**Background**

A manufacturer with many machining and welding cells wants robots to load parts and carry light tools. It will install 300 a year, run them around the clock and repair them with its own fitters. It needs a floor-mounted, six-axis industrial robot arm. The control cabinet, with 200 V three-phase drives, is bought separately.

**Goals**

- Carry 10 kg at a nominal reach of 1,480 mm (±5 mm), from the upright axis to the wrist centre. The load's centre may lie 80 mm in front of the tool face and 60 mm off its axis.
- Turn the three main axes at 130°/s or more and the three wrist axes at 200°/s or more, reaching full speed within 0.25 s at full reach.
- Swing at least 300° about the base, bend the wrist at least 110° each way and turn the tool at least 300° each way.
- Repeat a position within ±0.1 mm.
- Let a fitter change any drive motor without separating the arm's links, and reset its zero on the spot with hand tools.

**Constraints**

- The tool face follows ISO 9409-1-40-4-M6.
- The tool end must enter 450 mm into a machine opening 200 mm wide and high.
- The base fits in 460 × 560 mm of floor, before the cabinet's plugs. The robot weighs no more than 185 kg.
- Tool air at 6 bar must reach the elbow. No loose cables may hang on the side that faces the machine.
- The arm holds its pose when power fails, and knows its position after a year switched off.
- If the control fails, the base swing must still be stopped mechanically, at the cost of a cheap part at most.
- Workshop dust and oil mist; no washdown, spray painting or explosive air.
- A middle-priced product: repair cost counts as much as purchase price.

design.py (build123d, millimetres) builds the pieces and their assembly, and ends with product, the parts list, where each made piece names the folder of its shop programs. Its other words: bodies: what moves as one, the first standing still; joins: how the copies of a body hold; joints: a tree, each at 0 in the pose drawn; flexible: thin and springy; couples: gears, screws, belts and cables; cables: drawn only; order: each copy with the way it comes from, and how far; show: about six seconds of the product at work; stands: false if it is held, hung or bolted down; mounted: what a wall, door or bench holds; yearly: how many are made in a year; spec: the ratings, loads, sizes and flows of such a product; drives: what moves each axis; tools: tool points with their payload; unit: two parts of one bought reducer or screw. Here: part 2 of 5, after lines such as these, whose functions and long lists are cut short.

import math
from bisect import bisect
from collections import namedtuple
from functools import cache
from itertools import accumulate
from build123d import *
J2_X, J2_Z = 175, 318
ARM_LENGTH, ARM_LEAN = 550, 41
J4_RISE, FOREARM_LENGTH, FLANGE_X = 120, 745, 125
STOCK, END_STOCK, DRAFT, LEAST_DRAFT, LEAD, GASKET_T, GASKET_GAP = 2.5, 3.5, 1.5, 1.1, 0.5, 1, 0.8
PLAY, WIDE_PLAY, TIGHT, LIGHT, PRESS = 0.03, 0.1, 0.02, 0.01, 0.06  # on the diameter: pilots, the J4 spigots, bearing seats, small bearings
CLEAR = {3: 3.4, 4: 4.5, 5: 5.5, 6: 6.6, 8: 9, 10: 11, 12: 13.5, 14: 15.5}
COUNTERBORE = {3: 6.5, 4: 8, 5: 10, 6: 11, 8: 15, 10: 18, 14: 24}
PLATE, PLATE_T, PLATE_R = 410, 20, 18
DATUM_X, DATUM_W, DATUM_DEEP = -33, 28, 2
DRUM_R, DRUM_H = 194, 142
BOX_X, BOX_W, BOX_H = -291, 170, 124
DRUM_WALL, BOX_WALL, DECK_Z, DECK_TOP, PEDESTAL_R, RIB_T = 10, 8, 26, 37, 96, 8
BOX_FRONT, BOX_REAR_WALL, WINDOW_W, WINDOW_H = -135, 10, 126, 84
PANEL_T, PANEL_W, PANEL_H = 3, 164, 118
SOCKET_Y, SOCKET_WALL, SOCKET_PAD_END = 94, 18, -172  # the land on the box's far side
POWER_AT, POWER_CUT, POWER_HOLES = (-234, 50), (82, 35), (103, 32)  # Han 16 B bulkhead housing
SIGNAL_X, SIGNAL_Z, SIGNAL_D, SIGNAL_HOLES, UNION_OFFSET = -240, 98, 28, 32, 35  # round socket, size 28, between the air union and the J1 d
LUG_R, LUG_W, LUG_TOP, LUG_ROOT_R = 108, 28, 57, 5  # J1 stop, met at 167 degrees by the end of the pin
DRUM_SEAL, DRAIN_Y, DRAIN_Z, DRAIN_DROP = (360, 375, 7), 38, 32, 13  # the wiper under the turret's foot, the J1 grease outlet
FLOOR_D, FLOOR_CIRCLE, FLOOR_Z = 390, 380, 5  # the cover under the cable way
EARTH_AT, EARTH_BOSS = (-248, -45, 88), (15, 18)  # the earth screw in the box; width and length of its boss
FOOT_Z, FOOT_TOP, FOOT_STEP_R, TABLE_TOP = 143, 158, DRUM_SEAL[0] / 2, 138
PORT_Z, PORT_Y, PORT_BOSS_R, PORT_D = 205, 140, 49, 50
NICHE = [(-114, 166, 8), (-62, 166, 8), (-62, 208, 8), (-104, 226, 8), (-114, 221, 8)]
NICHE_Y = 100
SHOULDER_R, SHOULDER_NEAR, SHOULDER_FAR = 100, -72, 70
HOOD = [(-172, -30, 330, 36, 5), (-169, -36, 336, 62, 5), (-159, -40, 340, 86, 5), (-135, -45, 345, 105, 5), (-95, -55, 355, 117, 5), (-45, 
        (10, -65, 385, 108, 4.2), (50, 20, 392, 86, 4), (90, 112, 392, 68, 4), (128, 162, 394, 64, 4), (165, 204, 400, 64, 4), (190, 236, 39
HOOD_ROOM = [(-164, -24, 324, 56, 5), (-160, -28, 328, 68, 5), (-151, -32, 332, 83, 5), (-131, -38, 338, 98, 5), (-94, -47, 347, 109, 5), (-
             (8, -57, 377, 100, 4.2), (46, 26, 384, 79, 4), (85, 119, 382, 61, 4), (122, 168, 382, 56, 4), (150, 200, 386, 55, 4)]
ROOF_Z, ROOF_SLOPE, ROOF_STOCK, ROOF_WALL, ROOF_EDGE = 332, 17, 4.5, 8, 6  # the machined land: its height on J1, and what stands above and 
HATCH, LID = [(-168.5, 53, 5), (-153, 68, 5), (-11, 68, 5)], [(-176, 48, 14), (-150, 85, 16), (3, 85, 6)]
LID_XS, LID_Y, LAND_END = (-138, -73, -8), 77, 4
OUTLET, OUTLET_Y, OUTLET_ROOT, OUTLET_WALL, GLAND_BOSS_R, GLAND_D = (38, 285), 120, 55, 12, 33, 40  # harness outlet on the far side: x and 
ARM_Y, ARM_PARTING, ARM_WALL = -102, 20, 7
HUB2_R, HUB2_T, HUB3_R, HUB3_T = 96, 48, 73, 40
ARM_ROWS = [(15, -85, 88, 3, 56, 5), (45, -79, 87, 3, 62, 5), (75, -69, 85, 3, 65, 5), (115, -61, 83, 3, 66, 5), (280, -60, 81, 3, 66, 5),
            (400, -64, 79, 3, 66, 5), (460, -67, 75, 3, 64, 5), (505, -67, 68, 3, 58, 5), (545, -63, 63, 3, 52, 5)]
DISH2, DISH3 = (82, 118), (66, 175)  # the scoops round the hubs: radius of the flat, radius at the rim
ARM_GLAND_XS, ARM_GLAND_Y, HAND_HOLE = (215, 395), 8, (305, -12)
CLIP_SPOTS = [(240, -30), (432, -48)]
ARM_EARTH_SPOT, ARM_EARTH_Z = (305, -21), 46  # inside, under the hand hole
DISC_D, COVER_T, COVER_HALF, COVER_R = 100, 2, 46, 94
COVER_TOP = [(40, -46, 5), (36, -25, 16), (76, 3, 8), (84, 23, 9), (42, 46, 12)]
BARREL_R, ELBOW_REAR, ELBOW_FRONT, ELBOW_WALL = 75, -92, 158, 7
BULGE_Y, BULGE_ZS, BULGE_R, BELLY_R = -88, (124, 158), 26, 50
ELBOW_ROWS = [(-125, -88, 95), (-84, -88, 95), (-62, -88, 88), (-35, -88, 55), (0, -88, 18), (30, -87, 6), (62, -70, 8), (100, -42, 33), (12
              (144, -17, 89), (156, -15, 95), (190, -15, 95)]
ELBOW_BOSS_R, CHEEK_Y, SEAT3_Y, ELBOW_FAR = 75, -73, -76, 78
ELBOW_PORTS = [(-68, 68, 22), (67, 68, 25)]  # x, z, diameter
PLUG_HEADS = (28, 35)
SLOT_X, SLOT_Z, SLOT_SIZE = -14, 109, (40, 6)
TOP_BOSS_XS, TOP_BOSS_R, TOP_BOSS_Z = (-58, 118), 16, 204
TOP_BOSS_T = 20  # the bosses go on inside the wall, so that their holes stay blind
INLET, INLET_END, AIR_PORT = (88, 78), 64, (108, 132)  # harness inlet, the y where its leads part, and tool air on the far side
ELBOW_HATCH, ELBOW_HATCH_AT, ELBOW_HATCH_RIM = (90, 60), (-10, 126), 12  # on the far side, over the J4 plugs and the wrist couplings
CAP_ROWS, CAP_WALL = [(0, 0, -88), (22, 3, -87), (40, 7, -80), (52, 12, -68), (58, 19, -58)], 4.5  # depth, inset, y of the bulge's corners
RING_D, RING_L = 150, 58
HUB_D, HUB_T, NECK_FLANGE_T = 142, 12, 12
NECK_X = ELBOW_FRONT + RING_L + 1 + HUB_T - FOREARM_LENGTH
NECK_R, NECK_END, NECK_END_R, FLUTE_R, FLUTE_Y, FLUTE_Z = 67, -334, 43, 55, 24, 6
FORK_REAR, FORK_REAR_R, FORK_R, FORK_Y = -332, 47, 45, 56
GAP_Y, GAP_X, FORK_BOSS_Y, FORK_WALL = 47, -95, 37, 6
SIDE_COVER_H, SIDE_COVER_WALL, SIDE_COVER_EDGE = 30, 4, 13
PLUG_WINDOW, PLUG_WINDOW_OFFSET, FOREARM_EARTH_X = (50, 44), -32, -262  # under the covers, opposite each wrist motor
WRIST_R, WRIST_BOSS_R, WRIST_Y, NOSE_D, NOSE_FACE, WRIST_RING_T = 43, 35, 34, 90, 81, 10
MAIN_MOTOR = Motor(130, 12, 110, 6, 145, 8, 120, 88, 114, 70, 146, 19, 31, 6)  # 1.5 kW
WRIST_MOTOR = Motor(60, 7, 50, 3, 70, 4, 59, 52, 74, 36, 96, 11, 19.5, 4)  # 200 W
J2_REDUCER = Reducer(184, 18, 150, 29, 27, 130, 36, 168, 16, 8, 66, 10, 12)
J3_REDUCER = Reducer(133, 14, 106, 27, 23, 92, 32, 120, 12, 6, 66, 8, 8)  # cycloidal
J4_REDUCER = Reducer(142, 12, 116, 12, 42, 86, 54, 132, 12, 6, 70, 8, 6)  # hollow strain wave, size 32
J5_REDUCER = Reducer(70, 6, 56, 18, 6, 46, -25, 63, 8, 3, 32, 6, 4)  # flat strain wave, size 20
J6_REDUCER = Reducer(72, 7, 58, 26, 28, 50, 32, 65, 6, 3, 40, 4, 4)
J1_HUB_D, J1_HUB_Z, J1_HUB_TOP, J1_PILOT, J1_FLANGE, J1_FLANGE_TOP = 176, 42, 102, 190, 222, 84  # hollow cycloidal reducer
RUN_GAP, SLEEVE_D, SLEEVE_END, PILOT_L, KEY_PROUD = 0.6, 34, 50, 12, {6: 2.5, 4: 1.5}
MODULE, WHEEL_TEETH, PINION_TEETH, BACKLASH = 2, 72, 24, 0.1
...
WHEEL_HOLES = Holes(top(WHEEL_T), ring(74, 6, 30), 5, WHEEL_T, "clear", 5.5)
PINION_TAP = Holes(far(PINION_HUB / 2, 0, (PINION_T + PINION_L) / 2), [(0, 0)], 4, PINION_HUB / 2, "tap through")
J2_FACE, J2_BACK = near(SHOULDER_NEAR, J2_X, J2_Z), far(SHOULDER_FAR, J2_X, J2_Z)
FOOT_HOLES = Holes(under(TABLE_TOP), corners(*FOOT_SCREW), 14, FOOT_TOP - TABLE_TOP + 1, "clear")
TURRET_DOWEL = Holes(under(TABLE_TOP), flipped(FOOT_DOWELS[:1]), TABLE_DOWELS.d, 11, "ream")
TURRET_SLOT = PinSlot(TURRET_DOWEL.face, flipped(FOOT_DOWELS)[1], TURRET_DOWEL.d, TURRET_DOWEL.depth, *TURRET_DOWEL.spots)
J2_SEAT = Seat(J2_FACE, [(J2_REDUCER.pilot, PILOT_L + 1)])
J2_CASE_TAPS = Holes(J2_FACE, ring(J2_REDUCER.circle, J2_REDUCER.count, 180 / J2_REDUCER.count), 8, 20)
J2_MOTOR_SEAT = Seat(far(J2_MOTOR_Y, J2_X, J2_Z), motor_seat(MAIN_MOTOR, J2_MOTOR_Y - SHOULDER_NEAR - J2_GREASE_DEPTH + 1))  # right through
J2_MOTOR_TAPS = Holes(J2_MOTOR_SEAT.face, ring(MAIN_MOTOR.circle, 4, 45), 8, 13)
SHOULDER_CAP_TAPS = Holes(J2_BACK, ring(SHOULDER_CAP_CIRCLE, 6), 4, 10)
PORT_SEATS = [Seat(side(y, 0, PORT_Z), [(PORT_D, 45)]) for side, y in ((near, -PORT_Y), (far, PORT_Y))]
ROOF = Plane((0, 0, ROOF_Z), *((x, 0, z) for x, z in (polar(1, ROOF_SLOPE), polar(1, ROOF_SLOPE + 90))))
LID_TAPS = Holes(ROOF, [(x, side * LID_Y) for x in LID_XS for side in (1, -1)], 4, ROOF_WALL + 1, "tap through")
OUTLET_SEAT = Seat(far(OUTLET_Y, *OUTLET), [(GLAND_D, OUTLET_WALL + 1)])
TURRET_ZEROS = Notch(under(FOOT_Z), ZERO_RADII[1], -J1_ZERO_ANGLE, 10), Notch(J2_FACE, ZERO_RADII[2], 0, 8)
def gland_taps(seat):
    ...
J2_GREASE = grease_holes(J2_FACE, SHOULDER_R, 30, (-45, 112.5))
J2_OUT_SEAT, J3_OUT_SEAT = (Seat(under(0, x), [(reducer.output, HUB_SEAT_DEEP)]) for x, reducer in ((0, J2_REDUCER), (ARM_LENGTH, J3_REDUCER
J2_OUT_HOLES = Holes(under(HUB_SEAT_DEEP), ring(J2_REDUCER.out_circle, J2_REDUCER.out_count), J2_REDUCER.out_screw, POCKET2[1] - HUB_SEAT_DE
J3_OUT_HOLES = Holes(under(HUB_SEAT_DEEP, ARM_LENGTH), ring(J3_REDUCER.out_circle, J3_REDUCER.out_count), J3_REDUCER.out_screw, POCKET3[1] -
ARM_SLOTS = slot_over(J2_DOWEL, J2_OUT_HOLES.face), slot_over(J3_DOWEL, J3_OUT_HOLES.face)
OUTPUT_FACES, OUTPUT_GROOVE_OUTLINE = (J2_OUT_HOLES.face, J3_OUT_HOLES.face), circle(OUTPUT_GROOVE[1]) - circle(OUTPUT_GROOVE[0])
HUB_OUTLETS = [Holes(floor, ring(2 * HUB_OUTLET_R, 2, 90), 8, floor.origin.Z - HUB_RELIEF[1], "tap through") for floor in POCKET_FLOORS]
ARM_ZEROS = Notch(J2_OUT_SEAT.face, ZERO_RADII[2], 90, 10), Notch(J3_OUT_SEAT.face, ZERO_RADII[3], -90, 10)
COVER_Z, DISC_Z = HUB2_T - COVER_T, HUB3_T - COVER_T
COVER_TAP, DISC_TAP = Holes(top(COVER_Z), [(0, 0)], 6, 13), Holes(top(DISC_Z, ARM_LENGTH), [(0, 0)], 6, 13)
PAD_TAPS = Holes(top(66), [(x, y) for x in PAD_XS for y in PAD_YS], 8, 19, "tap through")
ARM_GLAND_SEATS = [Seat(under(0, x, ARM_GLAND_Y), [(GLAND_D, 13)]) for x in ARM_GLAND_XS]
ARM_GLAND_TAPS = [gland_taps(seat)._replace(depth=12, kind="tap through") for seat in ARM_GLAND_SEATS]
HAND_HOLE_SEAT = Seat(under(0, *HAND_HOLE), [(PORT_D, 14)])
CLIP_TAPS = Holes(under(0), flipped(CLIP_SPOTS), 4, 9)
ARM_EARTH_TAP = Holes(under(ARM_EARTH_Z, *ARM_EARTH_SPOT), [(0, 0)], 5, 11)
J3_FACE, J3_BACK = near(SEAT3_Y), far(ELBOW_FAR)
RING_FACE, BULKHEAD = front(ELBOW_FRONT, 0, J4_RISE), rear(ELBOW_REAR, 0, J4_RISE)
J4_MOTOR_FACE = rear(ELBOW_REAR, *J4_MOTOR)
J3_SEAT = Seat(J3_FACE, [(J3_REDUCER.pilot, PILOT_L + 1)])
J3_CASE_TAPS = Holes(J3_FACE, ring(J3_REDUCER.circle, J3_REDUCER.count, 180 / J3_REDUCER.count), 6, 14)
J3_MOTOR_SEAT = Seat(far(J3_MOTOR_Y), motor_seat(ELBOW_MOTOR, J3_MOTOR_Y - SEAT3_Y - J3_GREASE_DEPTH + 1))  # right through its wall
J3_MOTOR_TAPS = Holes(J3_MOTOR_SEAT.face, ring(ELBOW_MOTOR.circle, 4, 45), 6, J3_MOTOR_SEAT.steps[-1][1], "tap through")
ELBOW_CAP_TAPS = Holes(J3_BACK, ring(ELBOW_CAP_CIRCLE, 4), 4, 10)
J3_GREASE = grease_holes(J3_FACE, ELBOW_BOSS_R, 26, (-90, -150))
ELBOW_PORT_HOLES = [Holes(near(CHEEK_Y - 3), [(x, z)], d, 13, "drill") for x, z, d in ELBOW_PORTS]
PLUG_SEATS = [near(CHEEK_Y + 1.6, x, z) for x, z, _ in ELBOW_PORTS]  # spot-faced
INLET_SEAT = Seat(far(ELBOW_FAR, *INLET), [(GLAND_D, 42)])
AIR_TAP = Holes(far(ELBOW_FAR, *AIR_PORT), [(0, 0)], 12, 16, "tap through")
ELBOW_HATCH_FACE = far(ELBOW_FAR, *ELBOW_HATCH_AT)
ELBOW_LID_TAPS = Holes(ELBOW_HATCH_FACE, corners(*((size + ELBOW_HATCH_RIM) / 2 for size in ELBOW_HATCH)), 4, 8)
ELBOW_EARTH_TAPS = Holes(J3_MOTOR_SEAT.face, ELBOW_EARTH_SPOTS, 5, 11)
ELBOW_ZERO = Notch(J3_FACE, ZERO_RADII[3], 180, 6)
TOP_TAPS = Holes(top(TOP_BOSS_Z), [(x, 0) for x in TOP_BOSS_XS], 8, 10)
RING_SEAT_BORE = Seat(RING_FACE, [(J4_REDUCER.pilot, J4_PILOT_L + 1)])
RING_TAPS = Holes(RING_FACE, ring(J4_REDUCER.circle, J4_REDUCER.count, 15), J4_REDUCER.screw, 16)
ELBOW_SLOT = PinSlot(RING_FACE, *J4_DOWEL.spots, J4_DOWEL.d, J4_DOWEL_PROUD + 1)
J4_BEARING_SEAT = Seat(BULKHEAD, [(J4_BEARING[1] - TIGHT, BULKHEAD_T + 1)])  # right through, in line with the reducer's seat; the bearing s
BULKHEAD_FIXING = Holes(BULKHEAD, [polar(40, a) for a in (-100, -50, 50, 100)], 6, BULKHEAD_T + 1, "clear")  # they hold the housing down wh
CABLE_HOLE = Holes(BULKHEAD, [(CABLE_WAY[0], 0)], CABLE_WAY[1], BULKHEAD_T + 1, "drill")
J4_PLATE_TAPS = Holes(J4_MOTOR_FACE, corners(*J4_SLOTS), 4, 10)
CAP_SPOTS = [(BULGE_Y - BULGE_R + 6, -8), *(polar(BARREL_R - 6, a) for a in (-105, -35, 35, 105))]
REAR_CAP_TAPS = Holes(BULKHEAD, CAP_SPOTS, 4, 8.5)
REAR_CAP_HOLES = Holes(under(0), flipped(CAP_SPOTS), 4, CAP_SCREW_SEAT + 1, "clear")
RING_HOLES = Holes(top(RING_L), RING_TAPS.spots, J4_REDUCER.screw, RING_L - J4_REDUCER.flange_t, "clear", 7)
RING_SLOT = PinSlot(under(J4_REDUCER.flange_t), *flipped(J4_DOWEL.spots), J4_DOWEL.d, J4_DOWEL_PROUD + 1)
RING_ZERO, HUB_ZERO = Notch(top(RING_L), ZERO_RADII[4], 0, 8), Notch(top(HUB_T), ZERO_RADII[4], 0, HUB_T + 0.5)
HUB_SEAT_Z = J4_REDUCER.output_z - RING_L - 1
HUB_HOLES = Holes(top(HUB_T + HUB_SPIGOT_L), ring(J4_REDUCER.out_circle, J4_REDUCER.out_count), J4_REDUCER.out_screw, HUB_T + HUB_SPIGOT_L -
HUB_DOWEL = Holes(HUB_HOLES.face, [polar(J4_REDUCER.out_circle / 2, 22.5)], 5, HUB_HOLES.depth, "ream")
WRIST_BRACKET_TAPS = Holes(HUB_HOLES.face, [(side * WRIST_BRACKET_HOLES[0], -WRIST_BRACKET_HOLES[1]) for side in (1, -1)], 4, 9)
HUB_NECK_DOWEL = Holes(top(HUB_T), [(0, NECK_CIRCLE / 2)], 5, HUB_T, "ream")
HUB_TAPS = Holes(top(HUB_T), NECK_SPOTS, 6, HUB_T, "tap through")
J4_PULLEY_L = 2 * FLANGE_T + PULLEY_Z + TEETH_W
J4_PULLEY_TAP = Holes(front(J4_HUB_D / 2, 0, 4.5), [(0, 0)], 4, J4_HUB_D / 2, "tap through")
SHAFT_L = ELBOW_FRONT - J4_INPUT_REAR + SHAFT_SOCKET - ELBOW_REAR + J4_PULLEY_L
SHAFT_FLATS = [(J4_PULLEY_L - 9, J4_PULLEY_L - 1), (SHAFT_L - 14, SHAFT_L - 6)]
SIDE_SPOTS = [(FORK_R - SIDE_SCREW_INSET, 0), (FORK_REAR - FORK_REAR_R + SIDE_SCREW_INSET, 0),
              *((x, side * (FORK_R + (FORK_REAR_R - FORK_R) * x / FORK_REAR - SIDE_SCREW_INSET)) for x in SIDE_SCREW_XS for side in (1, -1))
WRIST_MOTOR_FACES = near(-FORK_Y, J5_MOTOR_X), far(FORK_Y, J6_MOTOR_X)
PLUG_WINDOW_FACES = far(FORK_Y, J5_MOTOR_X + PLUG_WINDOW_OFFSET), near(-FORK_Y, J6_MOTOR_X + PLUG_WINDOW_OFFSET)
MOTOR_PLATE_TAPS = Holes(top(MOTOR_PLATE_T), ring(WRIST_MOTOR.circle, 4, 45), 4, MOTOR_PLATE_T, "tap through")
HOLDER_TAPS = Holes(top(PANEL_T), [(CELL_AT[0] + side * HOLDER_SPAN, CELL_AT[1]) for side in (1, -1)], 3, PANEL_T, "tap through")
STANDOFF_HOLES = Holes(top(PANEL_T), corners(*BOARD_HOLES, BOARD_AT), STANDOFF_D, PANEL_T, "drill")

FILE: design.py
# ================================================================ outer forms of the castings, with their machining stock
@cache
def base_form():
    with BuildPart() as form:
        pad(oblong(PLATE, PLATE, PLATE_R), top(-STOCK), PLATE_T + STOCK, edge=3)
        foot, head = DRUM_R + lean(DRUM_H - PLATE_T), DRUM_H + STOCK
        turned([(0, PLATE_T - 1), (foot, PLATE_T - 1), (DRUM_R, head), (0, head)])
        fillet(form.edges(Select.NEW), 4)
        length = BOX_FRONT - BOX_X + STOCK + lean(BOX_H)
        pad(oblong(length, BOX_W + lean(BOX_H), 8, (BOX_FRONT - length / 2, 0)), top(-STOCK), BOX_H + STOCK, edge=4)
        fillet([e for e in form.edges(Select.NEW) if e.bounding_box().max.Z > 0], 5)
        rear_end, side = BOX_FRONT - length + 1, SOCKET_Y + STOCK + lean(BOX_H)
        pad(oblong(SOCKET_PAD_END - rear_end + lean(BOX_H), 26, 4, ((SOCKET_PAD_END + rear_end + lean(BOX_H)) / 2, side - 13)), top(-STOCK), BOX_H + 1, edge=2)
    return form.part


@cache
def hood(rows):
    return Solid.make_loft([Rot(90, 0, 0) * oval(x, z0, z1, -half, half, n, 0) for x, z0, z1, half, n in eased(rows, 30, slice(2, 3))])


@cache
def turret_form():
    with BuildPart() as form:
        add(hood(tuple(HOOD)))
        drafted(rear(HOOD[0][0] + 0.2))
        drafted(ROOF.offset(ROOF_STOCK))
        fillet([e for e in form.edges().filter_by(GeomType.BSPLINE) if all(ROOF.to_local_coords(e @ t).Z > 0 for t in (0, 0.5, 1)) and e.bounding_box().size.X > DRUM_R], ROOF_EDGE)
        prism(hull(NICHE), near(-NICHE_Y), 40, Mode.SUBTRACT, taper=-8)
        prism(hull(flipped(NICHE)[::-1]), far(NICHE_Y), 40, Mode.SUBTRACT, taper=-8)
        arch = [(0, PORT_Z, PORT_BOSS_R + 2), (-PORT_BOSS_R + 6, FOOT_Z, 10), (PORT_BOSS_R - 6, FOOT_Z, 10)]
        pad(hull(arch), near(-70), PORT_Y - 70, edge=6)
        pad(hull(flipped(arch)[::-1]), far(70), PORT_Y - 70, edge=6)
        split(bisect_by=top(FOOT_Z + 4), keep=Keep.TOP)
        with BuildPart():  # the foot slopes from the parting
            turned([(0, -35), (DRUM_R, -35), (DRUM_R, 0, 3), (0, 0)], top(FOOT_TOP + 3.5).rotated((-LEAST_DRAFT, 0, 0)))
            faced(near(0))
            mirror(about=Plane.XZ)
            drafted(under(TABLE_TOP - 2 * STOCK))
        fillet(form.edges(Select.NEW), 3)
        reach = -SHOULDER_NEAR + STOCK
        turned([(0, reach), (SHOULDER_R - lean(reach), reach, 3), (SHOULDER_R, 0), (SHOULDER_R - lean(reach), -SHOULDER_FAR - STOCK, 2), (0, -SHOULDER_FAR - STOCK)], near(0, J2_X, J2_Z))
        fillet(form.edges(Select.NEW), 6)
        pad(circle(2 * (GLAND_BOSS_R + lean(OUTLET_Y - OUTLET_ROOT))), far(OUTLET_ROOT, *OUTLET), OUTLET_Y + STOCK - OUTLET_ROOT, edge=2)
    return form.part


@cache
def arm_loft(wall=0):
    rows = [(x, y0 + wall, y1 - wall, z0 + wall, z1 - wall, n) for x, y0, y1, z0, z1, n in ARM_ROWS]
    return Solid.make_loft([oval(*row, ARM_PARTING) for row in eased(rows, 26)])


def arm_dishes(sunk=0):
    for x, thick, (flat, rim) in ((0, HUB2_T, DISH2), (ARM_LENGTH, HUB3_T, DISH3)):
        turned([(0, thick - sunk - 2), (flat - 2 * (rim - flat) / (70 - thick), thick - sunk - 2), (rim, 70 - sunk), (rim, 90), (0, 90)], top(0, x), Mode.SUBTRACT)


@cache
def arm_form():
    with BuildPart() as form:
        add(arm_loft())
        arm_dishes()
        for x, r, thick in ((0, HUB2_R, HUB2_T), (ARM_LENGTH, HUB3_R, HUB3_T)):
            turned([(0, -STOCK), (r - lean(ARM_PARTING), -STOCK, 3), (r, ARM_PARTING), (r - lean(thick - ARM_PARTING), thick, 5), (0, thick)], top(0, x))
            pad(circle(HUB_RELIEF[0]), top(-STOCK, x), HUB_RELIEF[1] + STOCK, edge=1, mode=Mode.SUBTRACT)
        for spot in CLIP_SPOTS:
            turned([(0, -STOCK), (7, -STOCK, 1), (8, 12), (0, 12)], top(0, *spot))
        for spot in (*((x, ARM_GLAND_Y) for x in ARM_GLAND_XS), HAND_HOLE):
            turned([(0, -STOCK), (GLAND_BOSS_R, -STOCK, 2), (GLAND_BOSS_R + 3, 8), (0, 8)], top(0, *spot))
    return form.part


@cache
def elbow_loft(wall=0):
    return Solid.make_loft([elbow_section(*row, wall) for row in eased(ELBOW_ROWS, 36, slice(0, 1))])


CHEEK = [(0, 0, ELBOW_BOSS_R), (ELBOW_PORTS[1][0] - 6, 8, 30), *((x, z, d / 2 + 11) for x, z, d in ELBOW_PORTS[::-1])]
ELBOW_OPENING, ELBOW_LID = oblong(*ELBOW_HATCH, 8), oblong(*(size + 2 * ELBOW_HATCH_RIM for size in ELBOW_HATCH), 8)


@cache
def elbow_form():
    with BuildPart() as form:
        add(elbow_loft())
        drafted(RING_FACE.offset(END_STOCK), BULKHEAD.offset(END_STOCK))
        pad(hull(CHEEK), near(0), -CHEEK_Y, edge=4)
        fillet(form.edges(Select.NEW), 5)
        pad(circle(2 * ELBOW_BOSS_R + 2), near(0), STOCK - SEAT3_Y)
        pad(circle(2 * ELBOW_BOSS_R + 2), far(0), ELBOW_FAR + STOCK, edge=2)
        pad(circle(2 * GLAND_BOSS_R + 2), far(22, *INLET), ELBOW_FAR + STOCK - 22, edge=2)
        pad(circle(26), far(68, *AIR_PORT), ELBOW_FAR + STOCK - 68, edge=2)
        pad(oblong(*(size + 2 * ELBOW_HATCH_RIM + 3 for size in ELBOW_HATCH), 9), far(50, *ELBOW_HATCH_AT), ELBOW_FAR + STOCK - 50, edge=2)
        for x in TOP_BOSS_XS:
            turned([(0, -17), (TOP_BOSS_R + 5, -17), (TOP_BOSS_R - 1, 0, 3), (0, 0)], top(TOP_BOSS_Z, x))
    return form.part


@cache
def cap_loft(wall=0):
    rows = [(depth * (1 - wall / CAP_ROWS[-1][0]), inset * (1 - wall / 30) + wall, y) for depth, inset, y in CAP_ROWS]
    rows = [(-STOCK - wall, wall - 0.2, BULGE_Y), *rows[1:]]
    return Solid.make_loft([elbow_section(-depth, y, J4_RISE, inset) for depth, inset, y in eased(rows, 12)])


FORK = [(0, 0, FORK_R), (FORK_REAR, 0, FORK_REAR_R)]


@cache
def forearm_form():
    with BuildPart() as form:
        neck = NECK_X + NECK_FLANGE_T
        turned([(0, neck), (NECK_R, neck), (NECK_END_R, NECK_END), (0, NECK_END)], front(0))
        with BuildSketch(mode=Mode.PRIVATE) as flute:
            add(polygon([(FLUTE_Y, FLUTE_Z + 1), (90, FLUTE_Z - 1.5), (90, 90), (FLUTE_Y, 90)]))
            Circle(FLUTE_R, mode=Mode.SUBTRACT)
            fillet(flute.vertices().sort_by_distance((0, 0, 0))[:2], 5)
            mirror(about=Plane.XZ)
            mirror(about=Plane.YZ)
        prism(flute.sketch, front(neck), NECK_END - neck, Mode.SUBTRACT)
        turned([(0, NECK_X - STOCK), (HUB_D / 2 - 1, NECK_X - STOCK), (HUB_D / 2 - 1, neck + 0.3, 1.5), (0, neck + 0.3 + lean(HUB_D / 2))], front(0))
        for side in (near, far):
            pad(hull(FORK, -lean(FORK_Y)), side(0), FORK_Y + STOCK)
        fillet([e for e in form.edges().filter_by(GeomType.BSPLINE) if NECK_END - 46 < e.center().X < NECK_END and e.bounding_box().size.Z > 30], 6)
        drafted(rear(NECK_X - STOCK))
    return form.part


@cache
def side_cover_form():
    with BuildPart() as form:
        prism(hull(FORK), top(-STOCK), SIDE_COVER_H + STOCK, taper=DRAFT)
        chamfer(form.faces().sort_by(Axis.Z)[-1].edges(), SIDE_COVER_EDGE - 2)
        fillet([e for e in form.edges() if e.bounding_box().min.Z > SIDE_COVER_H / 3 and e.bounding_box().size.Z < 0.01], 6)
    return form.part


@cache
def wrist_form():
    with BuildPart() as form:
        turned([(0, -WRIST_R + 3), (WRIST_R - 2, -WRIST_R + 2, 36), (NOSE_D / 2, NOSE_FACE + STOCK), (0, NOSE_FACE + STOCK)], front(0))
        drafted(front(NOSE_FACE + STOCK))
        for side in (near, far):
            pad(circle(2 * FORK_R + 7), side(0).offset(WRIST_Y - 1), 15, mode=Mode.SUBTRACT, draft=-10)
        reach = WRIST_Y + STOCK
        turned([(0, reach), (WRIST_BOSS_R - lean(reach), reach, 2), (WRIST_BOSS_R, 0), (WRIST_BOSS_R - lean(reach), -reach, 2), (0, -reach)], near(0))
    return form.part


@cache
def turntable_form():
    with BuildPart() as form:
        face = under(TABLE_TOP + STOCK)
        pad(circle(TABLE_D), face, TABLE_T + STOCK, edge=3)
        pad(hull([(0, 0, TABLE_HUB_R + 1.5), (J1_MOTOR_X, 0, PINION_ROOM / 2 + 9)]), face, TABLE_TOP - J1_FLANGE_TOP + 2 * STOCK)
        for x, y in FOOT_TAPS.spots:
            pad(circle(30, (x, -y)), face, TABLE_T + STOCK + 7, edge=2)
        fillet([e for e in form.edges().filter_by_position(Axis.Z, TABLE_TOP - TABLE_T - 0.1, TABLE_TOP - TABLE_T + 0.1) if e.length < math.pi * (TABLE_D - 20)], 4)
        reach, half, r = STOP_BOSS
        pad(hull([(J1_MOTOR_X, 0, PINION_ROOM / 2 + 7), (-reach, half, r), (-reach, -half, r)]), face, TABLE_TOP - J1_FLANGE_TOP + 2 * STOCK)
        pad(circle(J1_PILOT - 2 * STOCK), top(J1_FLANGE_TOP - STOCK), TABLE_ROOF - J1_FLANGE_TOP + STOCK, edge=4, mode=Mode.SUBTRACT)
    return form.part


@cache
def motor_cap_form(flange_r, cup_r, height):
    with BuildPart() as form:
        turned([(0, -STOCK), (flange_r, -STOCK), (flange_r - lean(MOTOR_CAP_FLANGE + STOCK), MOTOR_CAP_FLANGE, 1.5), (cup_r, MOTOR_CAP_FLANGE, 1.5),
                (cup_r - lean(height), height, 16), (0, height)])
    return form.part


def outward(spot, reach=12):
    """A point further out from the cover's edge than a screw near that edge."""
    x, y = spot
    return (x + reach * (1 if x > 0 else -1), y) if y == 0 else (x, y + math.copysign(reach, y))


CAP_CHANNELS = [(spot, (spot[0] * (1 + 12 / math.hypot(*spot)), spot[1] * (1 + 12 / math.hypot(*spot)))) for spot in CAP_SPOTS]
CAP_FRAME = rear(0, 0, J4_RISE).location.inverse()


@cache
def rear_cap_form():
    with BuildPart() as form:
        add(CAP_FRAME * cap_loft())
        for spot, out in CAP_CHANNELS:
            prism(slot(spot, out, 9), top(CAP_SCREW_SEAT + 1), 45, Mode.SUBTRACT, taper=-DRAFT)
    return form.part


# ================================================================ the rooms that cores leave in them
@cache
def base_room():
    with BuildPart() as room:
        inner = DRUM_R - DRUM_WALL
        turned([(0, J1_HUB_Z + STOCK), (J1_HUB_D / 2 - STOCK, J1_HUB_Z + STOCK), (J1_HUB_D / 2 - STOCK + 0.2, J1_HUB_Z + 4), (PEDESTAL_R, J1_HUB_Z + 4), (PEDESTAL_R + 3, DECK_TOP, 4),
                (inner, DECK_TOP, 6), (inner + 0.5, DRUM_H + STOCK), (0, DRUM_H + STOCK)])
        pad(oblong(2 * (DRUM_R - LUG_R), LUG_W + 2 * lean(LUG_TOP - DECK_Z), 4, (DRUM_R, 0)), top(DECK_Z), LUG_TOP - DECK_Z, edge=3, mode=Mode.SUBTRACT)
        fillet(room.edges(Select.NEW), LUG_ROOT_R)
        with BuildPart(mode=Mode.PRIVATE) as cellar:
            turned([(0, -STOCK), (inner + 1, -STOCK), (inner, DECK_Z, 6), (40, DECK_Z), (TUBE_SEAT / 2 - STOCK, TUBE_Z), (TUBE_SEAT / 2 - STOCK, J1_HUB_Z + STOCK + 1), (0, J1_HUB_Z + STOCK + 1)])
            for angle in (-120, -60, 0, 60, 120):
                prism(slot(polar(84, angle), polar(DRUM_R, angle), RIB_T), top(6), DECK_Z, Mode.SUBTRACT, taper=-DRAFT)
        add(cellar.part)
        length = BOX_FRONT - BOX_X - BOX_REAR_WALL
        with BuildPart(mode=Mode.PRIVATE) as box:
            prism(oblong(BOX_W - 2 * BOX_WALL, BOX_H - 2 * BOX_WALL, 5), rear(BOX_FRONT, 0, BOX_Z), length)
            prism(slot((0, 0), (0, EARTH_AT[2] - BOX_H), EARTH_BOSS[0]), EARTH_TAP.face.offset(STOCK), -EARTH_BOSS[1] - STOCK, Mode.SUBTRACT)
        add(box.part)
        prism(oblong(WINDOW_W, WINDOW_H, 8), rear(BOX_X + BOX_REAR_WALL + 1, 0, BOX_Z), BOX_REAR_WALL + 12)
    return room.part


HATCH_OUTLINE = polygon([(HATCH[0][0] - lean(HATCH[0][1]), 0), *HATCH, (HATCH[-1][0] + lean(HATCH[-1][1]), 0), *flipped(HATCH)[::-1]])


@cache
def turret_room():
    with BuildPart() as room:
        add(hood(tuple(HOOD_ROOM)))
        split(bisect_by=top(TABLE_TOP - 2 * STOCK - 25), keep=Keep.TOP)
        prism(hull(NICHE, -8), near(-NICHE_Y + 8), 40, Mode.SUBTRACT, taper=-8)
        prism(hull(flipped(NICHE)[::-1], -8), far(NICHE_Y - 8), 40, Mode.SUBTRACT, taper=-8)
        prism(circle(2 * SHOULDER_R - 4), J2_FACE.offset(10), -180, Mode.SUBTRACT)
        prism(oblong(66, 70, 10), rear(J2_X - 60, 22, J2_Z), 55)
        pad(circle(GLAND_D + 7), far(OUTLET_ROOT, *OUTLET), OUTLET_Y - OUTLET_WALL - OUTLET_ROOT, edge=2)
        faced(ROOF.offset(-ROOF_WALL))
        prism(HATCH_OUTLINE, ROOF.offset(-ROOF_WALL - 1), ROOF_WALL + ROOF_STOCK + 2)
    return room.part


def gear_pockets(face, reducer, grease_depth, motor_face, room_r, room_depth):
    """The drafted pockets on the two sides of a motor wall, and the way through it."""
    pad(circle(reducer.pilot - 2 * STOCK + 0.6), Plane(face.origin + face.z_dir * (STOCK + 0.5), face.x_dir, -face.z_dir), grease_depth + STOCK + 0.5, edge=2, draft=1)
    turned([(0, -28), (SLEEVE_D / 2 + 7, -28), (SLEEVE_D / 2 + 8, STOCK), (room_r, STOCK, 2), (room_r + lean(room_depth), room_depth), (0, room_depth)], motor_face)


@cache
def shoulder_pockets():
    with BuildPart() as pockets:
        gear_pockets(J2_FACE, J2_REDUCER, J2_GREASE_DEPTH, J2_MOTOR_SEAT.face, J2_ROOM_R, SHOULDER_FAR - J2_MOTOR_Y + STOCK + 0.5)
    return pockets.part


@cache
def arm_room():
    with BuildPart() as room:
        add(arm_loft(ARM_WALL))
        arm_dishes(ARM_WALL)
        for x, r in ((0, SOLID2_R), (ARM_LENGTH, SOLID3_R)):
            prism(circle(2 * r, (x, 0)), top(-5), 80, Mode.SUBTRACT)
        for spot in PAD_TAPS.spots:
            turned([(0, 49), (9, 49, 3), (11, 70), (0, 70)], top(0, *spot), Mode.SUBTRACT)
        turned([(0, -STOCK), (8, -STOCK, 1), (11, 24), (0, 24)], top(ARM_EARTH_Z, *ARM_EARTH_SPOT), Mode.SUBTRACT)
        for spot in CLIP_SPOTS:
            turned([(0, 0), (9, 0), (8, 17, 3), (0, 17)], top(0, *spot), Mode.SUBTRACT)
        for face, ((d, _),) in (*ARM_GLAND_SEATS, HAND_HOLE_SEAT):
            prism(circle(d - 2 * STOCK), face.offset(-16), 16 + STOCK)
    return room.part


@cache
def elbow_room():
    with BuildPart() as room:
        add(elbow_loft(ELBOW_WALL))
        faced(rear(ELBOW_REAR + BULKHEAD_T), front(ELBOW_FRONT - FRONT_WALL_T))
        pad(hull(CHEEK, ELBOW_WALL + lean(ELBOW_WALL)), near(-ELBOW_WALL), -CHEEK_Y - 2 * ELBOW_WALL - 1, edge=2)
        for x in TOP_BOSS_XS:
            turned([(0, -TOP_BOSS_T), (TOP_BOSS_R / 2, -TOP_BOSS_T, 3), (TOP_BOSS_R, 0), (0, 0)], top(TOP_BOSS_Z, x), Mode.SUBTRACT)
        prism(circle(2 * ELBOW_BOSS_R - 14), near(J3_MOTOR_Y + STOCK), 70, Mode.SUBTRACT)
        prism(circle(J4_REDUCER.pilot - 2 * STOCK - 2), RING_FACE.offset(-FRONT_WALL_T - 2), FRONT_WALL_T + 8)
        prism(oblong(*MOTOR_WINDOW, 4), J4_MOTOR_FACE.offset(-BULKHEAD_T - 2), BULKHEAD_T + 8)
        prism(ELBOW_OPENING, ELBOW_HATCH_FACE.offset(-30), 30 + STOCK)
        gear_pockets(J3_FACE, J3_REDUCER, J3_GREASE_DEPTH, J3_MOTOR_SEAT.face, J3_ROOM_R, ELBOW_FAR - J3_MOTOR_Y + STOCK + 0.5)
        turned([(0, -J3_GREASE_DEPTH), (J3_REDUCER.pilot / 2 + 0.5, -J3_GREASE_DEPTH, 1), (J3_REDUCER.pilot / 2 + 0.5, -PILOT_L), (0, -PILOT_L)], J3_FACE)  # relief behind the seat
    return room.part

@cache
def forearm_room():
    with BuildPart() as room:
        half = FORK_REAR_R - FORK_WALL
        outline = hull([(FORK_REAR, 0, half), (GAP_X - 7 - 13, -half + 14.5, 13), (GAP_X - 7 - 13, half - 14.5, 13)])
        extrude(near(0) * outline, FORK_Y - 8, both=True)
        fillet(room.faces().filter_by(Axis.Y).edges(), 12)
        mouth = HUB_SPIGOT / 2 - STOCK - 0.5
        turned([(0, NECK_X - STOCK), (mouth, NECK_X - STOCK), (mouth, NECK_X + 10), (FLUTE_R - FORK_WALL, NECK_X + 22), (FLUTE_R - FORK_WALL, NECK_X + 96),
                (NECK_END_R - FORK_WALL, NECK_END), (0, NECK_END)], front(0))
        for face in WRIST_MOTOR_FACES:
            prism(oblong(*MOTOR_WINDOW, 4), face.offset(-20), 20 + STOCK)
        for face in PLUG_WINDOW_FACES:
            prism(oblong(*PLUG_WINDOW, 10), face.offset(-20), 20 + STOCK)
    return room.part


@cache
def fork_gap():
    with BuildPart() as gap:
        prism(oblong(200, 2 * GAP_Y, 8, (GAP_X + 100, 0)), top(-FORK_REAR_R - 8), 2 * FORK_REAR_R + 16)
        for side in (near, far):
            turned([(0, FORK_BOSS_Y), (FORK_R - 7, FORK_BOSS_Y, 2), (FORK_R - 1, GAP_Y + 1), (0, GAP_Y + 1)], side(0), Mode.SUBTRACT)
        extrude(near(0) * circle(J5_REDUCER.pilot - 2 * STOCK), FORK_Y + STOCK, both=True)
    return gap.part


@cache
def wrist_room():
    with BuildPart() as room:
        r, land, seat, step = WRIST_WAY / 2 - STOCK, J6_BODY_D / 2 - STOCK, J6_REDUCER.flange / 2 - STOCK, NOSE_FACE - NOSE_BORE_L
        turned([(0, 0), (r - 1, 0), (r - 1, 36), (30, 47), (30, step - J6_LAND_L - 1), (land, step - J6_LAND_L + 3), (land, step + STOCK), (seat, step + STOCK),
                (seat, NOSE_FACE + 5), (0, NOSE_FACE + 5)], front(0))
        turned([(0, -WRIST_FLOOR + STOCK), (r, -WRIST_FLOOR + STOCK, 2), (r, WRIST_Y + STOCK), (0, WRIST_Y + STOCK)], far(0))
    return room.part


@cache
def motor_cap_room(cup_r, height):
    with BuildPart() as room:
        inner, roof = cup_r - MOTOR_CAP_WALL, height - MOTOR_CAP_WALL
        turned([(0, -STOCK), (inner + lean(STOCK), -STOCK), (inner - lean(height), roof, 16 - MOTOR_CAP_WALL), (0, roof)])
    return room.part


@cache
def rear_cap_room():
    with BuildPart() as room:
        add(CAP_FRAME * cap_loft(CAP_WALL))
        for spot, out in CAP_CHANNELS:
            prism(slot(spot, out, 17), top(-10), 70, Mode.SUBTRACT, taper=-DRAFT)
    return room.part


@cache
def side_cover_room():
    with BuildPart() as room:
        prism(hull(FORK, SIDE_COVER_WALL + 0.5), top(-STOCK), SIDE_COVER_H - SIDE_COVER_WALL + STOCK, taper=DRAFT)
        chamfer(room.faces().sort_by(Axis.Z)[-1].edges(), SIDE_COVER_EDGE - 4)
        for spot in SIDE_SPOTS:
            prism(slot(spot, outward(spot), 15), top(-STOCK), SIDE_COVER_H, Mode.SUBTRACT, taper=-DRAFT)
    return room.part


# ================================================================ made pieces
DATUM = slot((DATUM_X - DATUM_W / 2 + 6, PLATE / 2 + 10 - DATUM_DEEP), (DATUM_X + DATUM_W / 2 - 6, PLATE / 2 + 10 - DATUM_DEEP), 20)
SOCKET_LAND = oblong(150, 130, 11, (SOCKET_PAD_END - 77, -PLATE_T - 66.5))
SOCKET_WINDOWS = [(POWER_FACE, oblong(*POWER_CUT, 6)), (SIGNAL_FACE, circle(SIGNAL_D))]


def make_base():
    with BuildPart() as base:
        add(base_form())
        add(base_room(), mode=Mode.SUBTRACT)
        faced(under(0), top(DRUM_H), rear(BOX_X))
        spot_faced(far(SOCKET_Y), SOCKET_LAND, 10)
        for face, window in SOCKET_WINDOWS:
            prism(window, face, -SOCKET_WALL, Mode.SUBTRACT)
        prism(DATUM, under(0), -PLATE_T - 1, Mode.SUBTRACT)
        spot_faced(FLOOR_TAPS.face, circle(FLOOR_D + 1), FLOOR_Z)
        spot_faced(EARTH_TAP.face, circle(EARTH_BOSS[0] + 3))
        spot_faced(DRAIN_TAP.face, circle(2 * DRAIN_TAP.d), DRAIN_Z - DECK_Z + 1)
        bored(J1_SEAT, TUBE_HOLE, DRUM_SEAL_SEAT)
        drilled(ANCHORS, LIFTING_TAPS, J1_HUB_TAPS, DRAIN_TAP, COMB_TAPS, PANEL_TAPS, SOCKET_TAPS, SIGNAL_TAPS, UNION_TAPS, FLOOR_TAPS, EARTH_TAP)
        slotted(BASE_SLOT)
        notched(BASE_ZERO)
    return base.part


def make_floor_cover():  # bedded in sealant
    with BuildPart() as cover:
        prism(circle(FLOOR_D), top(0), COVER_T)
        drilled(Holes(top(COVER_T), FLOOR_TAPS.spots, 4, COVER_T, "clear"))
    return cover.part


def make_box_panel():
    with BuildPart() as panel:
        prism(oblong(PANEL_W, PANEL_H, 4), top(0), PANEL_T)
        drilled(Holes(top(PANEL_T), PANEL_SPOTS, 5, PANEL_T, "clear"), HOLDER_TAPS, STANDOFF_HOLES)
    return panel.part


def gasket(outline, opening, spots, screw):
    with BuildPart() as sheet:
        prism(outline, top(0), GASKET_T)
        prism(opening, top(0), GASKET_T, Mode.SUBTRACT)
        drilled(Holes(top(GASKET_T), spots, screw, GASKET_T, "clear"))
    return sheet.part


def make_panel_gasket():
    return gasket(oblong(PANEL_W, PANEL_H, 4), oblong(WINDOW_W, WINDOW_H, 8), PANEL_SPOTS, 5)


def make_battery_board():
    with BuildPart() as board:
        prism(oblong(BOARD[0], BOARD[1], 2), top(0), BOARD[2])
        drilled(Holes(top(BOARD[2]), corners(*BOARD_HOLES), 3.2, BOARD[2], "drill"))
    return board.part


def shaft_outline(*steps):
    """The outside of a turned piece from steps of (diameter, from, to), or (diameter, at) where a cone ends, with a chamfer at each end."""
    points = [(d / 2, z) for d, *ends in steps for z in ends]
    (r0, z0), (r1, z1) = points[0], points[-1]
    return [(r0 - LEAD, z0), (r0, z0 + LEAD), *points[1:-1], (r1, z1 - LEAD), (r1 - LEAD, z1)]


def bore_outline(*steps):
    """The inside of a turned piece, likewise."""
    points = [p for d, z0, z1 in steps for p in ((d / 2, z0), (d / 2, z1))]
    (r0, z0), (r1, z1) = points[0], points[-1]
    return [(r0 + LEAD, z0), (r0, z0 + LEAD), *points[1:-1], (r1, z1 - LEAD), (r1 + LEAD, z1)]


def lathe_body(outside, inside=None):
    turned([*outside, *(inside or [(0, outside[0][1]), (0, outside[-1][1])])[::-1]])


CABLE_TUBE = (shaft_outline((TUBE_SEAT + PRESS, TUBE_Z, J1_HUB_Z), (TUBE_D, J1_HUB_Z, TABLE_ROOF), (TUBE_SEAT, TABLE_ROOF, TUBE_TOP)), bore_outline((TUBE_BORE, TUBE_Z, TUBE_TOP)))


def make_cable_tube():
    with BuildPart() as tube:
        lathe_body(*CABLE_TUBE)
    return tube.part


WHEEL = shaft_outline((MODULE * (WHEEL_TEETH + 2), 0, WHEEL_T)), bore_outline((WHEEL_BORE, 0, WHEEL_T))
PINION = shaft_outline((MODULE * (PINION_TEETH + 2), 0, PINION_T), (PINION_HUB, PINION_T, PINION_L)), bore_outline((MAIN_MOTOR.shaft, 0, PINION_L))


def make_j1_wheel():
    with BuildPart() as wheel:
        lathe_body(*WHEEL)
        prism(spur(WHEEL_TEETH), top(0), WHEEL_T, Mode.INTERSECT)
        drilled(WHEEL_HOLES)
    return wheel.part


def make_j1_pinion():
    with BuildPart() as pinion:
        lathe_body(*PINION)
        prism(spur(PINION_TEETH), top(0), PINION_L, Mode.INTERSECT)
        keyway(MAIN_MOTOR.shaft, MAIN_MOTOR.key, top(0), PINION_L)
        drilled(PINION_TAP)
    return pinion.part


def make_turntable():
    with BuildPart() as table:
        add(turntable_form())
        faced(top(TABLE_TOP), under(J1_FLANGE_TOP))
        bored(J1_CASE_SEAT, J1_MOTOR_SEAT, TUBE_SEAL_SEAT, STOP_SEAT)
        drilled(J1_CASE_HOLES, J1_MOTOR_TAPS, FOOT_TAPS, TABLE_DOWELS, STOP_TAP, BRACKET_TAPS, J1_GREASE)
        slotted(TABLE_SLOT)
    return table.part


def flat(radius, z0, z1):
    """A flat for a set screw, on the +X side of a shaft."""
    prism(polygon(corners(20, (z1 - z0) / 2)), front(radius - SHAFT_FLAT, 0, (z0 + z1) / 2), 5, Mode.SUBTRACT)


STOP_PIN = shaft_outline((STOP_D, -STOP_OUT, 0), (STOP_D - PLAY, 0, STOP_SOCKET))
STOP_FLAT = (STOP_SOCKET / 2 - 4, STOP_SOCKET / 2 + 4)


def make_stop_pin():
    with BuildPart() as pin:
        lathe_body(STOP_PIN)
        flat(STOP_D / 2, *STOP_FLAT)
    return pin.part


BRACKET_FOOT_HOLES = Holes(top(BRACKET[3]), [(side * BRACKET_HOLES[0], -BRACKET_HOLES[1]) for side in (1, -1)], 5, BRACKET[3], "clear")
BRACKET_CLAMP_HOLE = Holes(far(0, 0, PORT_Z - TABLE_TOP), [(0, 0)], 5, BRACKET[3], "clear")


def make_lead_bracket():
    width, foot, height, t = BRACKET
    with BuildPart() as bracket:
        extrude(front(0) * polygon([(-foot, 0), (0, 0, 2 * t), (0, height), (-t, height), (-t, t, t), (-foot, t)]), width / 2, both=True)
        drilled(BRACKET_FOOT_HOLES, BRACKET_CLAMP_HOLE)
    return bracket.part


FOOT_SEATS = top(FOOT_TOP), [circle(COUNTERBORE[14], spot) for spot in FOOT_HOLES.spots]
J2_MOTOR_LAND = 2 * J2_ROOM_R - 6
LID_LAND = polygon(corners(DRUM_R / 2, PORT_Y, (LAND_END - DRUM_R / 2, 0)))


def make_turret():
    with BuildPart() as turret:
        add(turret_form())
        add(turret_room(), mode=Mode.SUBTRACT)
        add(shoulder_pockets(), mode=Mode.SUBTRACT)
        faced(under(TABLE_TOP))
        spot_faced(under(FOOT_Z), circle(2 * DRUM_R + 10) - circle(2 * FOOT_STEP_R), 10)
        for face in (J2_FACE, J2_BACK):
            spot_faced(face, circle(2 * SHOULDER_R + 4), 30)
        spot_faced(J2_MOTOR_SEAT.face, circle(J2_MOTOR_LAND))
        spot_faced(OUTLET_SEAT.face, circle(2 * GLAND_BOSS_R + 4))
        spot_faced(ROOF, LID_LAND, 2 * ROOF_STOCK)
        for seat in FOOT_SEATS[1]:
            spot_faced(FOOT_SEATS[0], seat)
        bored(J2_SEAT, J2_MOTOR_SEAT, OUTLET_SEAT, *PORT_SEATS)
        drilled(FOOT_HOLES, TURRET_DOWEL, J2_CASE_TAPS, J2_MOTOR_TAPS, SHOULDER_CAP_TAPS, LID_TAPS, gland_taps(OUTLET_SEAT), *J2_GREASE)
        slotted(TURRET_SLOT)
        notched(*TURRET_ZEROS)
    return turret.part


LID_OUTLINE = polygon([*LID, *flipped(LID)[::-1]])


def make_turret_lid():
    with BuildPart() as lid:
        prism(LID_OUTLINE, top(0), PANEL_T)
        drilled(Holes(top(PANEL_T), LID_TAPS.spots, 4, PANEL_T, "clear"))
    return lid.part


def make_lid_gasket():
    return gasket(LID_OUTLINE, HATCH_OUTLINE, LID_TAPS.spots, 4)


def motor_cap_holes(taps):
    return Holes(under(0), taps.spots, 4, MOTOR_CAP_FLANGE + 1, "clear")


def motor_cap(sizes, taps):
    with BuildPart() as cap:
        add(motor_cap_form(*sizes))
        add(motor_cap_room(*sizes[1:]), mode=Mode.SUBTRACT)
        faced(under(0))
        drilled(motor_cap_holes(taps))
    return cap.part


def make_shoulder_cap():
    return motor_cap(SHOULDER_CAP, SHOULDER_CAP_TAPS)


def make_elbow_cap():
    return motor_cap(ELBOW_CAP, ELBOW_CAP_TAPS)


def make_shoulder_cap_gasket():
    return gasket(circle(2 * SHOULDER_CAP[0]), circle(2 * J2_ROOM_R + 4), SHOULDER_CAP_TAPS.spots, 4)


def make_elbow_cap_gasket():
    return gasket(circle(2 * ELBOW_CAP[0]), circle(2 * J3_ROOM_R + 4), ELBOW_CAP_TAPS.spots, 4)


def cover_outline(play=0, reach=COVER_R):
    with BuildSketch() as outline:
        add(polygon([(-HUB2_R - 10, COVER_HALF), (-HUB2_R - 10, -COVER_HALF), *COVER_TOP]))
        Circle(reach, mode=Mode.INTERSECT)
        fillet([v for v in outline.vertices() if v.X < 0 and abs(v.Y) > 1], 5)
        if play:
            offset(amount=play)
    return outline.sketch.face()


COVER_RECESS = cover_outline(0.5, HUB2_R + 4)
ARM_EARTH_LAND = 18


def make_upper_arm():
    with BuildPart() as arm:
        add(arm_form())
        add(arm_room(), mode=Mode.SUBTRACT)
        faced(under(0))
        spot_faced(top(COVER_Z), COVER_RECESS, 8)
        spot_faced(top(DISC_Z, ARM_LENGTH), circle(DISC_D + 1), 8)
        for x, (d, floor) in ((0, POCKET2), (ARM_LENGTH, POCKET3)):
            spot_faced(top(floor, x), circle(d) - circle(POST_D), 30)
        spot_faced(ARM_EARTH_TAP.face, circle(ARM_EARTH_LAND))
        bored(J2_OUT_SEAT, J3_OUT_SEAT, HAND_HOLE_SEAT, *ARM_GLAND_SEATS)
        for face in OUTPUT_FACES:
            prism(OUTPUT_GROOVE_OUTLINE, face, -OUTPUT_GROOVE[2], Mode.SUBTRACT)
        drilled(J2_OUT_HOLES, J3_OUT_HOLES, *HUB_OUTLETS, COVER_TAP, DISC_TAP, PAD_TAPS, CLIP_TAPS, *ARM_GLAND_TAPS, ARM_EARTH_TAP)
        slotted(*ARM_SLOTS)
        notched(*ARM_ZEROS)
    return arm.part


def thrust_ring(holes):
    bore, outside, t = THRUST_RING
    with BuildPart() as washer:
        prism(circle(outside) - circle(bore), top(0), t)
        drilled(holes._replace(face=top(t), depth=t))
    return washer.part


def make_j2_thrust_ring():
    return thrust_ring(J2_OUT_HOLES)


def make_j3_thrust_ring():
    return thrust_ring(J3_OUT_HOLES)


def hub_cover(outline):
    with BuildPart() as cover:
        prism(outline, top(0), COVER_T)
        drilled(Holes(top(COVER_T), [(0, 0)], 6, COVER_T, "clear"))
    return cover.part


def make_shoulder_cover():
    return hub_cover(cover_outline())


def make_elbow_disc():
    return hub_cover(circle(DISC_D))


SLOT_ENDS = [(SLOT_X + side * (SLOT_SIZE[0] - SLOT_SIZE[1]) / 2, SLOT_Z) for side in (-1, 1)]
SLOT = slot(*SLOT_ENDS, SLOT_SIZE[1])
SLOT_FACE, SLOT_DEPTH = near(BULGE_Y - BULGE_R), 19
J3_MOTOR_LAND = 2 * J3_ROOM_R - 10


def make_elbow_housing():
    with BuildPart() as housing:
        add(elbow_form())
        add(elbow_room(), mode=Mode.SUBTRACT)
        faced(RING_FACE, BULKHEAD, J3_BACK)
        spot_faced(J3_FACE, circle(2 * ELBOW_BOSS_R))
        spot_faced(J3_MOTOR_SEAT.face, circle(J3_MOTOR_LAND))
        for seat, head in zip(PLUG_SEATS, PLUG_HEADS):
            spot_faced(seat, circle(head + 1))
        prism(SLOT, SLOT_FACE, -SLOT_DEPTH, Mode.SUBTRACT)
        bored(J3_SEAT, J3_MOTOR_SEAT, INLET_SEAT, RING_SEAT_BORE, J4_BEARING_SEAT)
        drilled(J3_CASE_TAPS, J3_MOTOR_TAPS, ELBOW_CAP_TAPS, AIR_TAP, TOP_TAPS, RING_TAPS, CABLE_HOLE, J4_PLATE_TAPS, REAR_CAP_TAPS, *ELBOW_PORT_HOLES, *J3_GREASE,
                ELBOW_LID_TAPS, ELBOW_EARTH_TAPS, BULKHEAD_FIXING, gland_taps(INLET_SEAT))
        slotted(ELBOW_SLOT)
        notched(ELBOW_ZERO)
    return housing.part


def make_elbow_lid():
    with BuildPart() as lid:
        prism(ELBOW_LID, top(0), PANEL_T)
        drilled(Holes(top(PANEL_T), ELBOW_LID_TAPS.spots, 4, PANEL_T, "clear"))
    return lid.part


def make_elbow_lid_gasket():
    return gasket(ELBOW_LID, ELBOW_OPENING, ELBOW_LID_TAPS.spots, 4)


def make_rear_cap():
    with BuildPart() as cap:
        add(rear_cap_form())
        add(rear_cap_room(), mode=Mode.SUBTRACT)
        faced(under(0))
        for spot in CAP_SPOTS:
            spot_faced(top(CAP_SCREW_SEAT), circle(COUNTERBORE[4], spot))
        drilled(REAR_CAP_HOLES)
    return cap.part


def lugged(opening, spots, d):
    """An opening less the lugs round its screws."""
    for spot in spots:
        opening -= circle(d, spot)
    return opening.face()


def make_rear_gasket():
    outline, opening = (Face(CAP_FRAME * elbow_section(0, BULGE_Y, J4_RISE, inset)) for inset in (0, CAP_WALL + 0.5))
    return gasket(outline, lugged(opening, CAP_SPOTS, 14), CAP_SPOTS, 4)


# The ring clamps the reducer's flange to the elbow, and its skirt stays just clear of the elbow's face.
J4_RING = (shaft_outline((RING_D, RING_GAP, RING_L)),
           bore_outline((J4_REDUCER.flange, RING_GAP, J4_REDUCER.flange_t), (J4_BODY_D + 1, J4_REDUCER.flange_t, J4_REDUCER.front + 1),
                        (RING_ROOM, J4_REDUCER.front + 1, RING_L - RING_SEAL[2]), (RING_SEAL[1], RING_L - RING_SEAL[2], RING_L)))


def make_j4_ring():
    with BuildPart() as housing:
        lathe_body(*J4_RING)
        drilled(RING_HOLES)
        slotted(RING_SLOT)
        notched(RING_ZERO)
    return housing.part


SHAFT_GUARD_X = ELBOW_REAR + BULKHEAD_T + 2
SHAFT_GUARD_L = ELBOW_FRONT - J4_REDUCER.rear - SHAFT_GUARD_X

def make_shaft_guard():
    with BuildPart() as tube:
        lathe_body(*([(d / 2, 0), (d / 2, SHAFT_GUARD_L)] for d in (SHAFT_GUARD_D, SHAFT_GUARD_BORE)))
    return tube.part


J4_SHAFT = (shaft_outline((J4_BEARING[0] - 2 * PLAY, 0, J4_PULLEY_L), (J4_BEARING[0] + LIGHT, J4_PULLEY_L, J4_PULLEY_L + J4_BEARING[2]),
                          (SHAFT_D, J4_PULLEY_L + J4_BEARING[2], SHAFT_L - SHAFT_SOCKET - 1), (J4_BEARING[0] - PLAY, SHAFT_L - SHAFT_SOCKET - 1, SHAFT_L)),
            [(SHAFT_BORE / 2, 0), (SHAFT_BORE / 2, SHAFT_L)])


def make_j4_shaft():
    with BuildPart() as shaft:
        lathe_body(*J4_SHAFT)
        for span in SHAFT_FLATS:
            flat(J4_BEARING[0] / 2, *span)
    return shaft.part


def pulley_steps(teeth, start):
    d = 2 * pulley_radius(teeth)
    return (round(d + 2 * FLANGE_PROUD), start, start + FLANGE_T), (d, start + FLANGE_T, start + FLANGE_T + TEETH_W)


PULLEY_L = 2 * FLANGE_T + TEETH_W
PULLEY = shaft_outline((PULLEY_STUB, 0, FLANGE_T), *pulley_steps(PULLEY_TEETH, FLANGE_T)), [(WRIST_MOTOR.shaft / 2, 0), *bore_outline((WRIST_MOTOR.shaft, 0, PULLEY_L))[2:]]
J4_PULLEY = (shaft_outline((SHAFT_D + 1, 0, 1.5), (J4_HUB_D, 1.5, PULLEY_Z + FLANGE_T), *pulley_steps(J4_PULLEY_TEETH, PULLEY_Z + FLANGE_T)), bore_outline((J4_BEARING[0], 0, J4_PULLEY_L)))


def make_pulley():
    with BuildPart() as pulley:
        lathe_body(*PULLEY)
        grooved(PULLEY_TEETH, top(PULLEY_L - TEETH_W))
        keyway(WRIST_MOTOR.shaft, WRIST_MOTOR.key, top(0), PULLEY_L)
    return pulley.part


def make_j4_pulley():
    with BuildPart() as pulley:
        lathe_body(*J4_PULLEY)
        grooved(J4_PULLEY_TEETH, top(J4_PULLEY_L - TEETH_W))
        drilled(J4_PULLEY_TAP)
    return pulley.part


def make_pulley_disc():
    with BuildPart() as disc:
        Cylinder(pulley_steps(PULLEY_TEETH, 0)[0][0] / 2, FLANGE_T, align=UP)
        drilled(Holes(top(FLANGE_T), [(0, 0)], 4, FLANGE_T, "clear"))
    return disc.part


def motor_plate(outline, slots):
    with BuildPart() as plate:
        prism(outline, top(0), MOTOR_PLATE_T)
        prism(circle(WRIST_MOTOR.pilot + 0.4), top(0), MOTOR_PLATE_T, Mode.SUBTRACT)
        for x, y in corners(*slots):
            prism(slot((x - SLOT_TRAVEL / 2, y), (x + SLOT_TRAVEL / 2, y), CLEAR[4]), top(0), MOTOR_PLATE_T, Mode.SUBTRACT)
        drilled(MOTOR_PLATE_TAPS)
    return plate.part


def make_wrist_motor_plate():
    return motor_plate(oblong(2 * WRIST_SLOTS[0] + 18, WRIST_MOTOR.square + 2, 4), WRIST_SLOTS)


def make_j4_motor_plate():
    half, (x, y) = WRIST_MOTOR.square / 2 + 1, J4_SLOTS
    right = [(x + 7, -y - 5, 4), (half, -half + 2, 3), (half, half - 2, 3), (x + 7, y + 5, 4)]
    return motor_plate(polygon([*right, *((-a, -b, r) for a, b, r in right)]), J4_SLOTS)


FOREARM_HUB = (shaft_outline((RING_SEAL[0], -HUB_BOSS_L, 0), (HUB_D - 2 * LEAD, 0), (HUB_D, LEAD, HUB_T - LEAD), (HUB_D - 2 * LEAD, HUB_T), (HUB_SPIGOT - PLAY, HUB_T, HUB_T + HUB_SPIGOT_L)),
               bore_outline((J4_REDUCER.output, -HUB_BOSS_L, HUB_SEAT_Z), (GUARD_SEAT, HUB_SEAT_Z, HUB_T + HUB_SPIGOT_L)))
GUARD_L = ELBOW_FRONT + RING_L + 1 + HUB_T + HUB_SPIGOT_L - GUARD_REAR


def make_forearm_hub():
    with BuildPart() as hub:
        lathe_body(*FOREARM_HUB)
        drilled(HUB_HOLES, HUB_TAPS, HUB_DOWEL, HUB_NECK_DOWEL, WRIST_BRACKET_TAPS)
        notched(HUB_ZERO)
    return hub.part


GUARD_SEAT_L = HUB_T + HUB_SPIGOT_L - HUB_SEAT_Z
GUARD_TUBE = shaft_outline((GUARD_D, 0, GUARD_L - GUARD_SEAT_L), (GUARD_SEAT - PLAY, GUARD_L - GUARD_SEAT_L, GUARD_L)), bore_outline((GUARD_BORE, 0, GUARD_L))


def make_guard_tube():
    with BuildPart() as tube:
        lathe_body(*GUARD_TUBE)
    return tube.part


WRIST_BRACKET_L, WRIST_BRACKET_BEND = WRIST_CLAMP_Z + WRIST_CLAMP[2] / 2, WRIST_CLAMP[1] + 2 * WRIST_BRACKET_T
WRIST_CLAMP_TAPS = Holes(far(-WRIST_CLAMP[1], 0, WRIST_CLAMP_Z), ring(WRIST_CLAMP_SCREWS, 2), 6, WRIST_BRACKET_T, "tap through")


def wrist_bracket_outline(end):
    """The bracket's foot, which tapers to pass the forearm's mouth, and its full width on to y = end."""
    half, (toe, reach) = WRIST_CLAMP[0] / 2, WRIST_BRACKET_FOOT
    right = [(toe, -reach), (half, -WRIST_BRACKET_BEND - 1), (half, end)]
    return polygon([*right, *((-x, y) for x, y in right[::-1])])
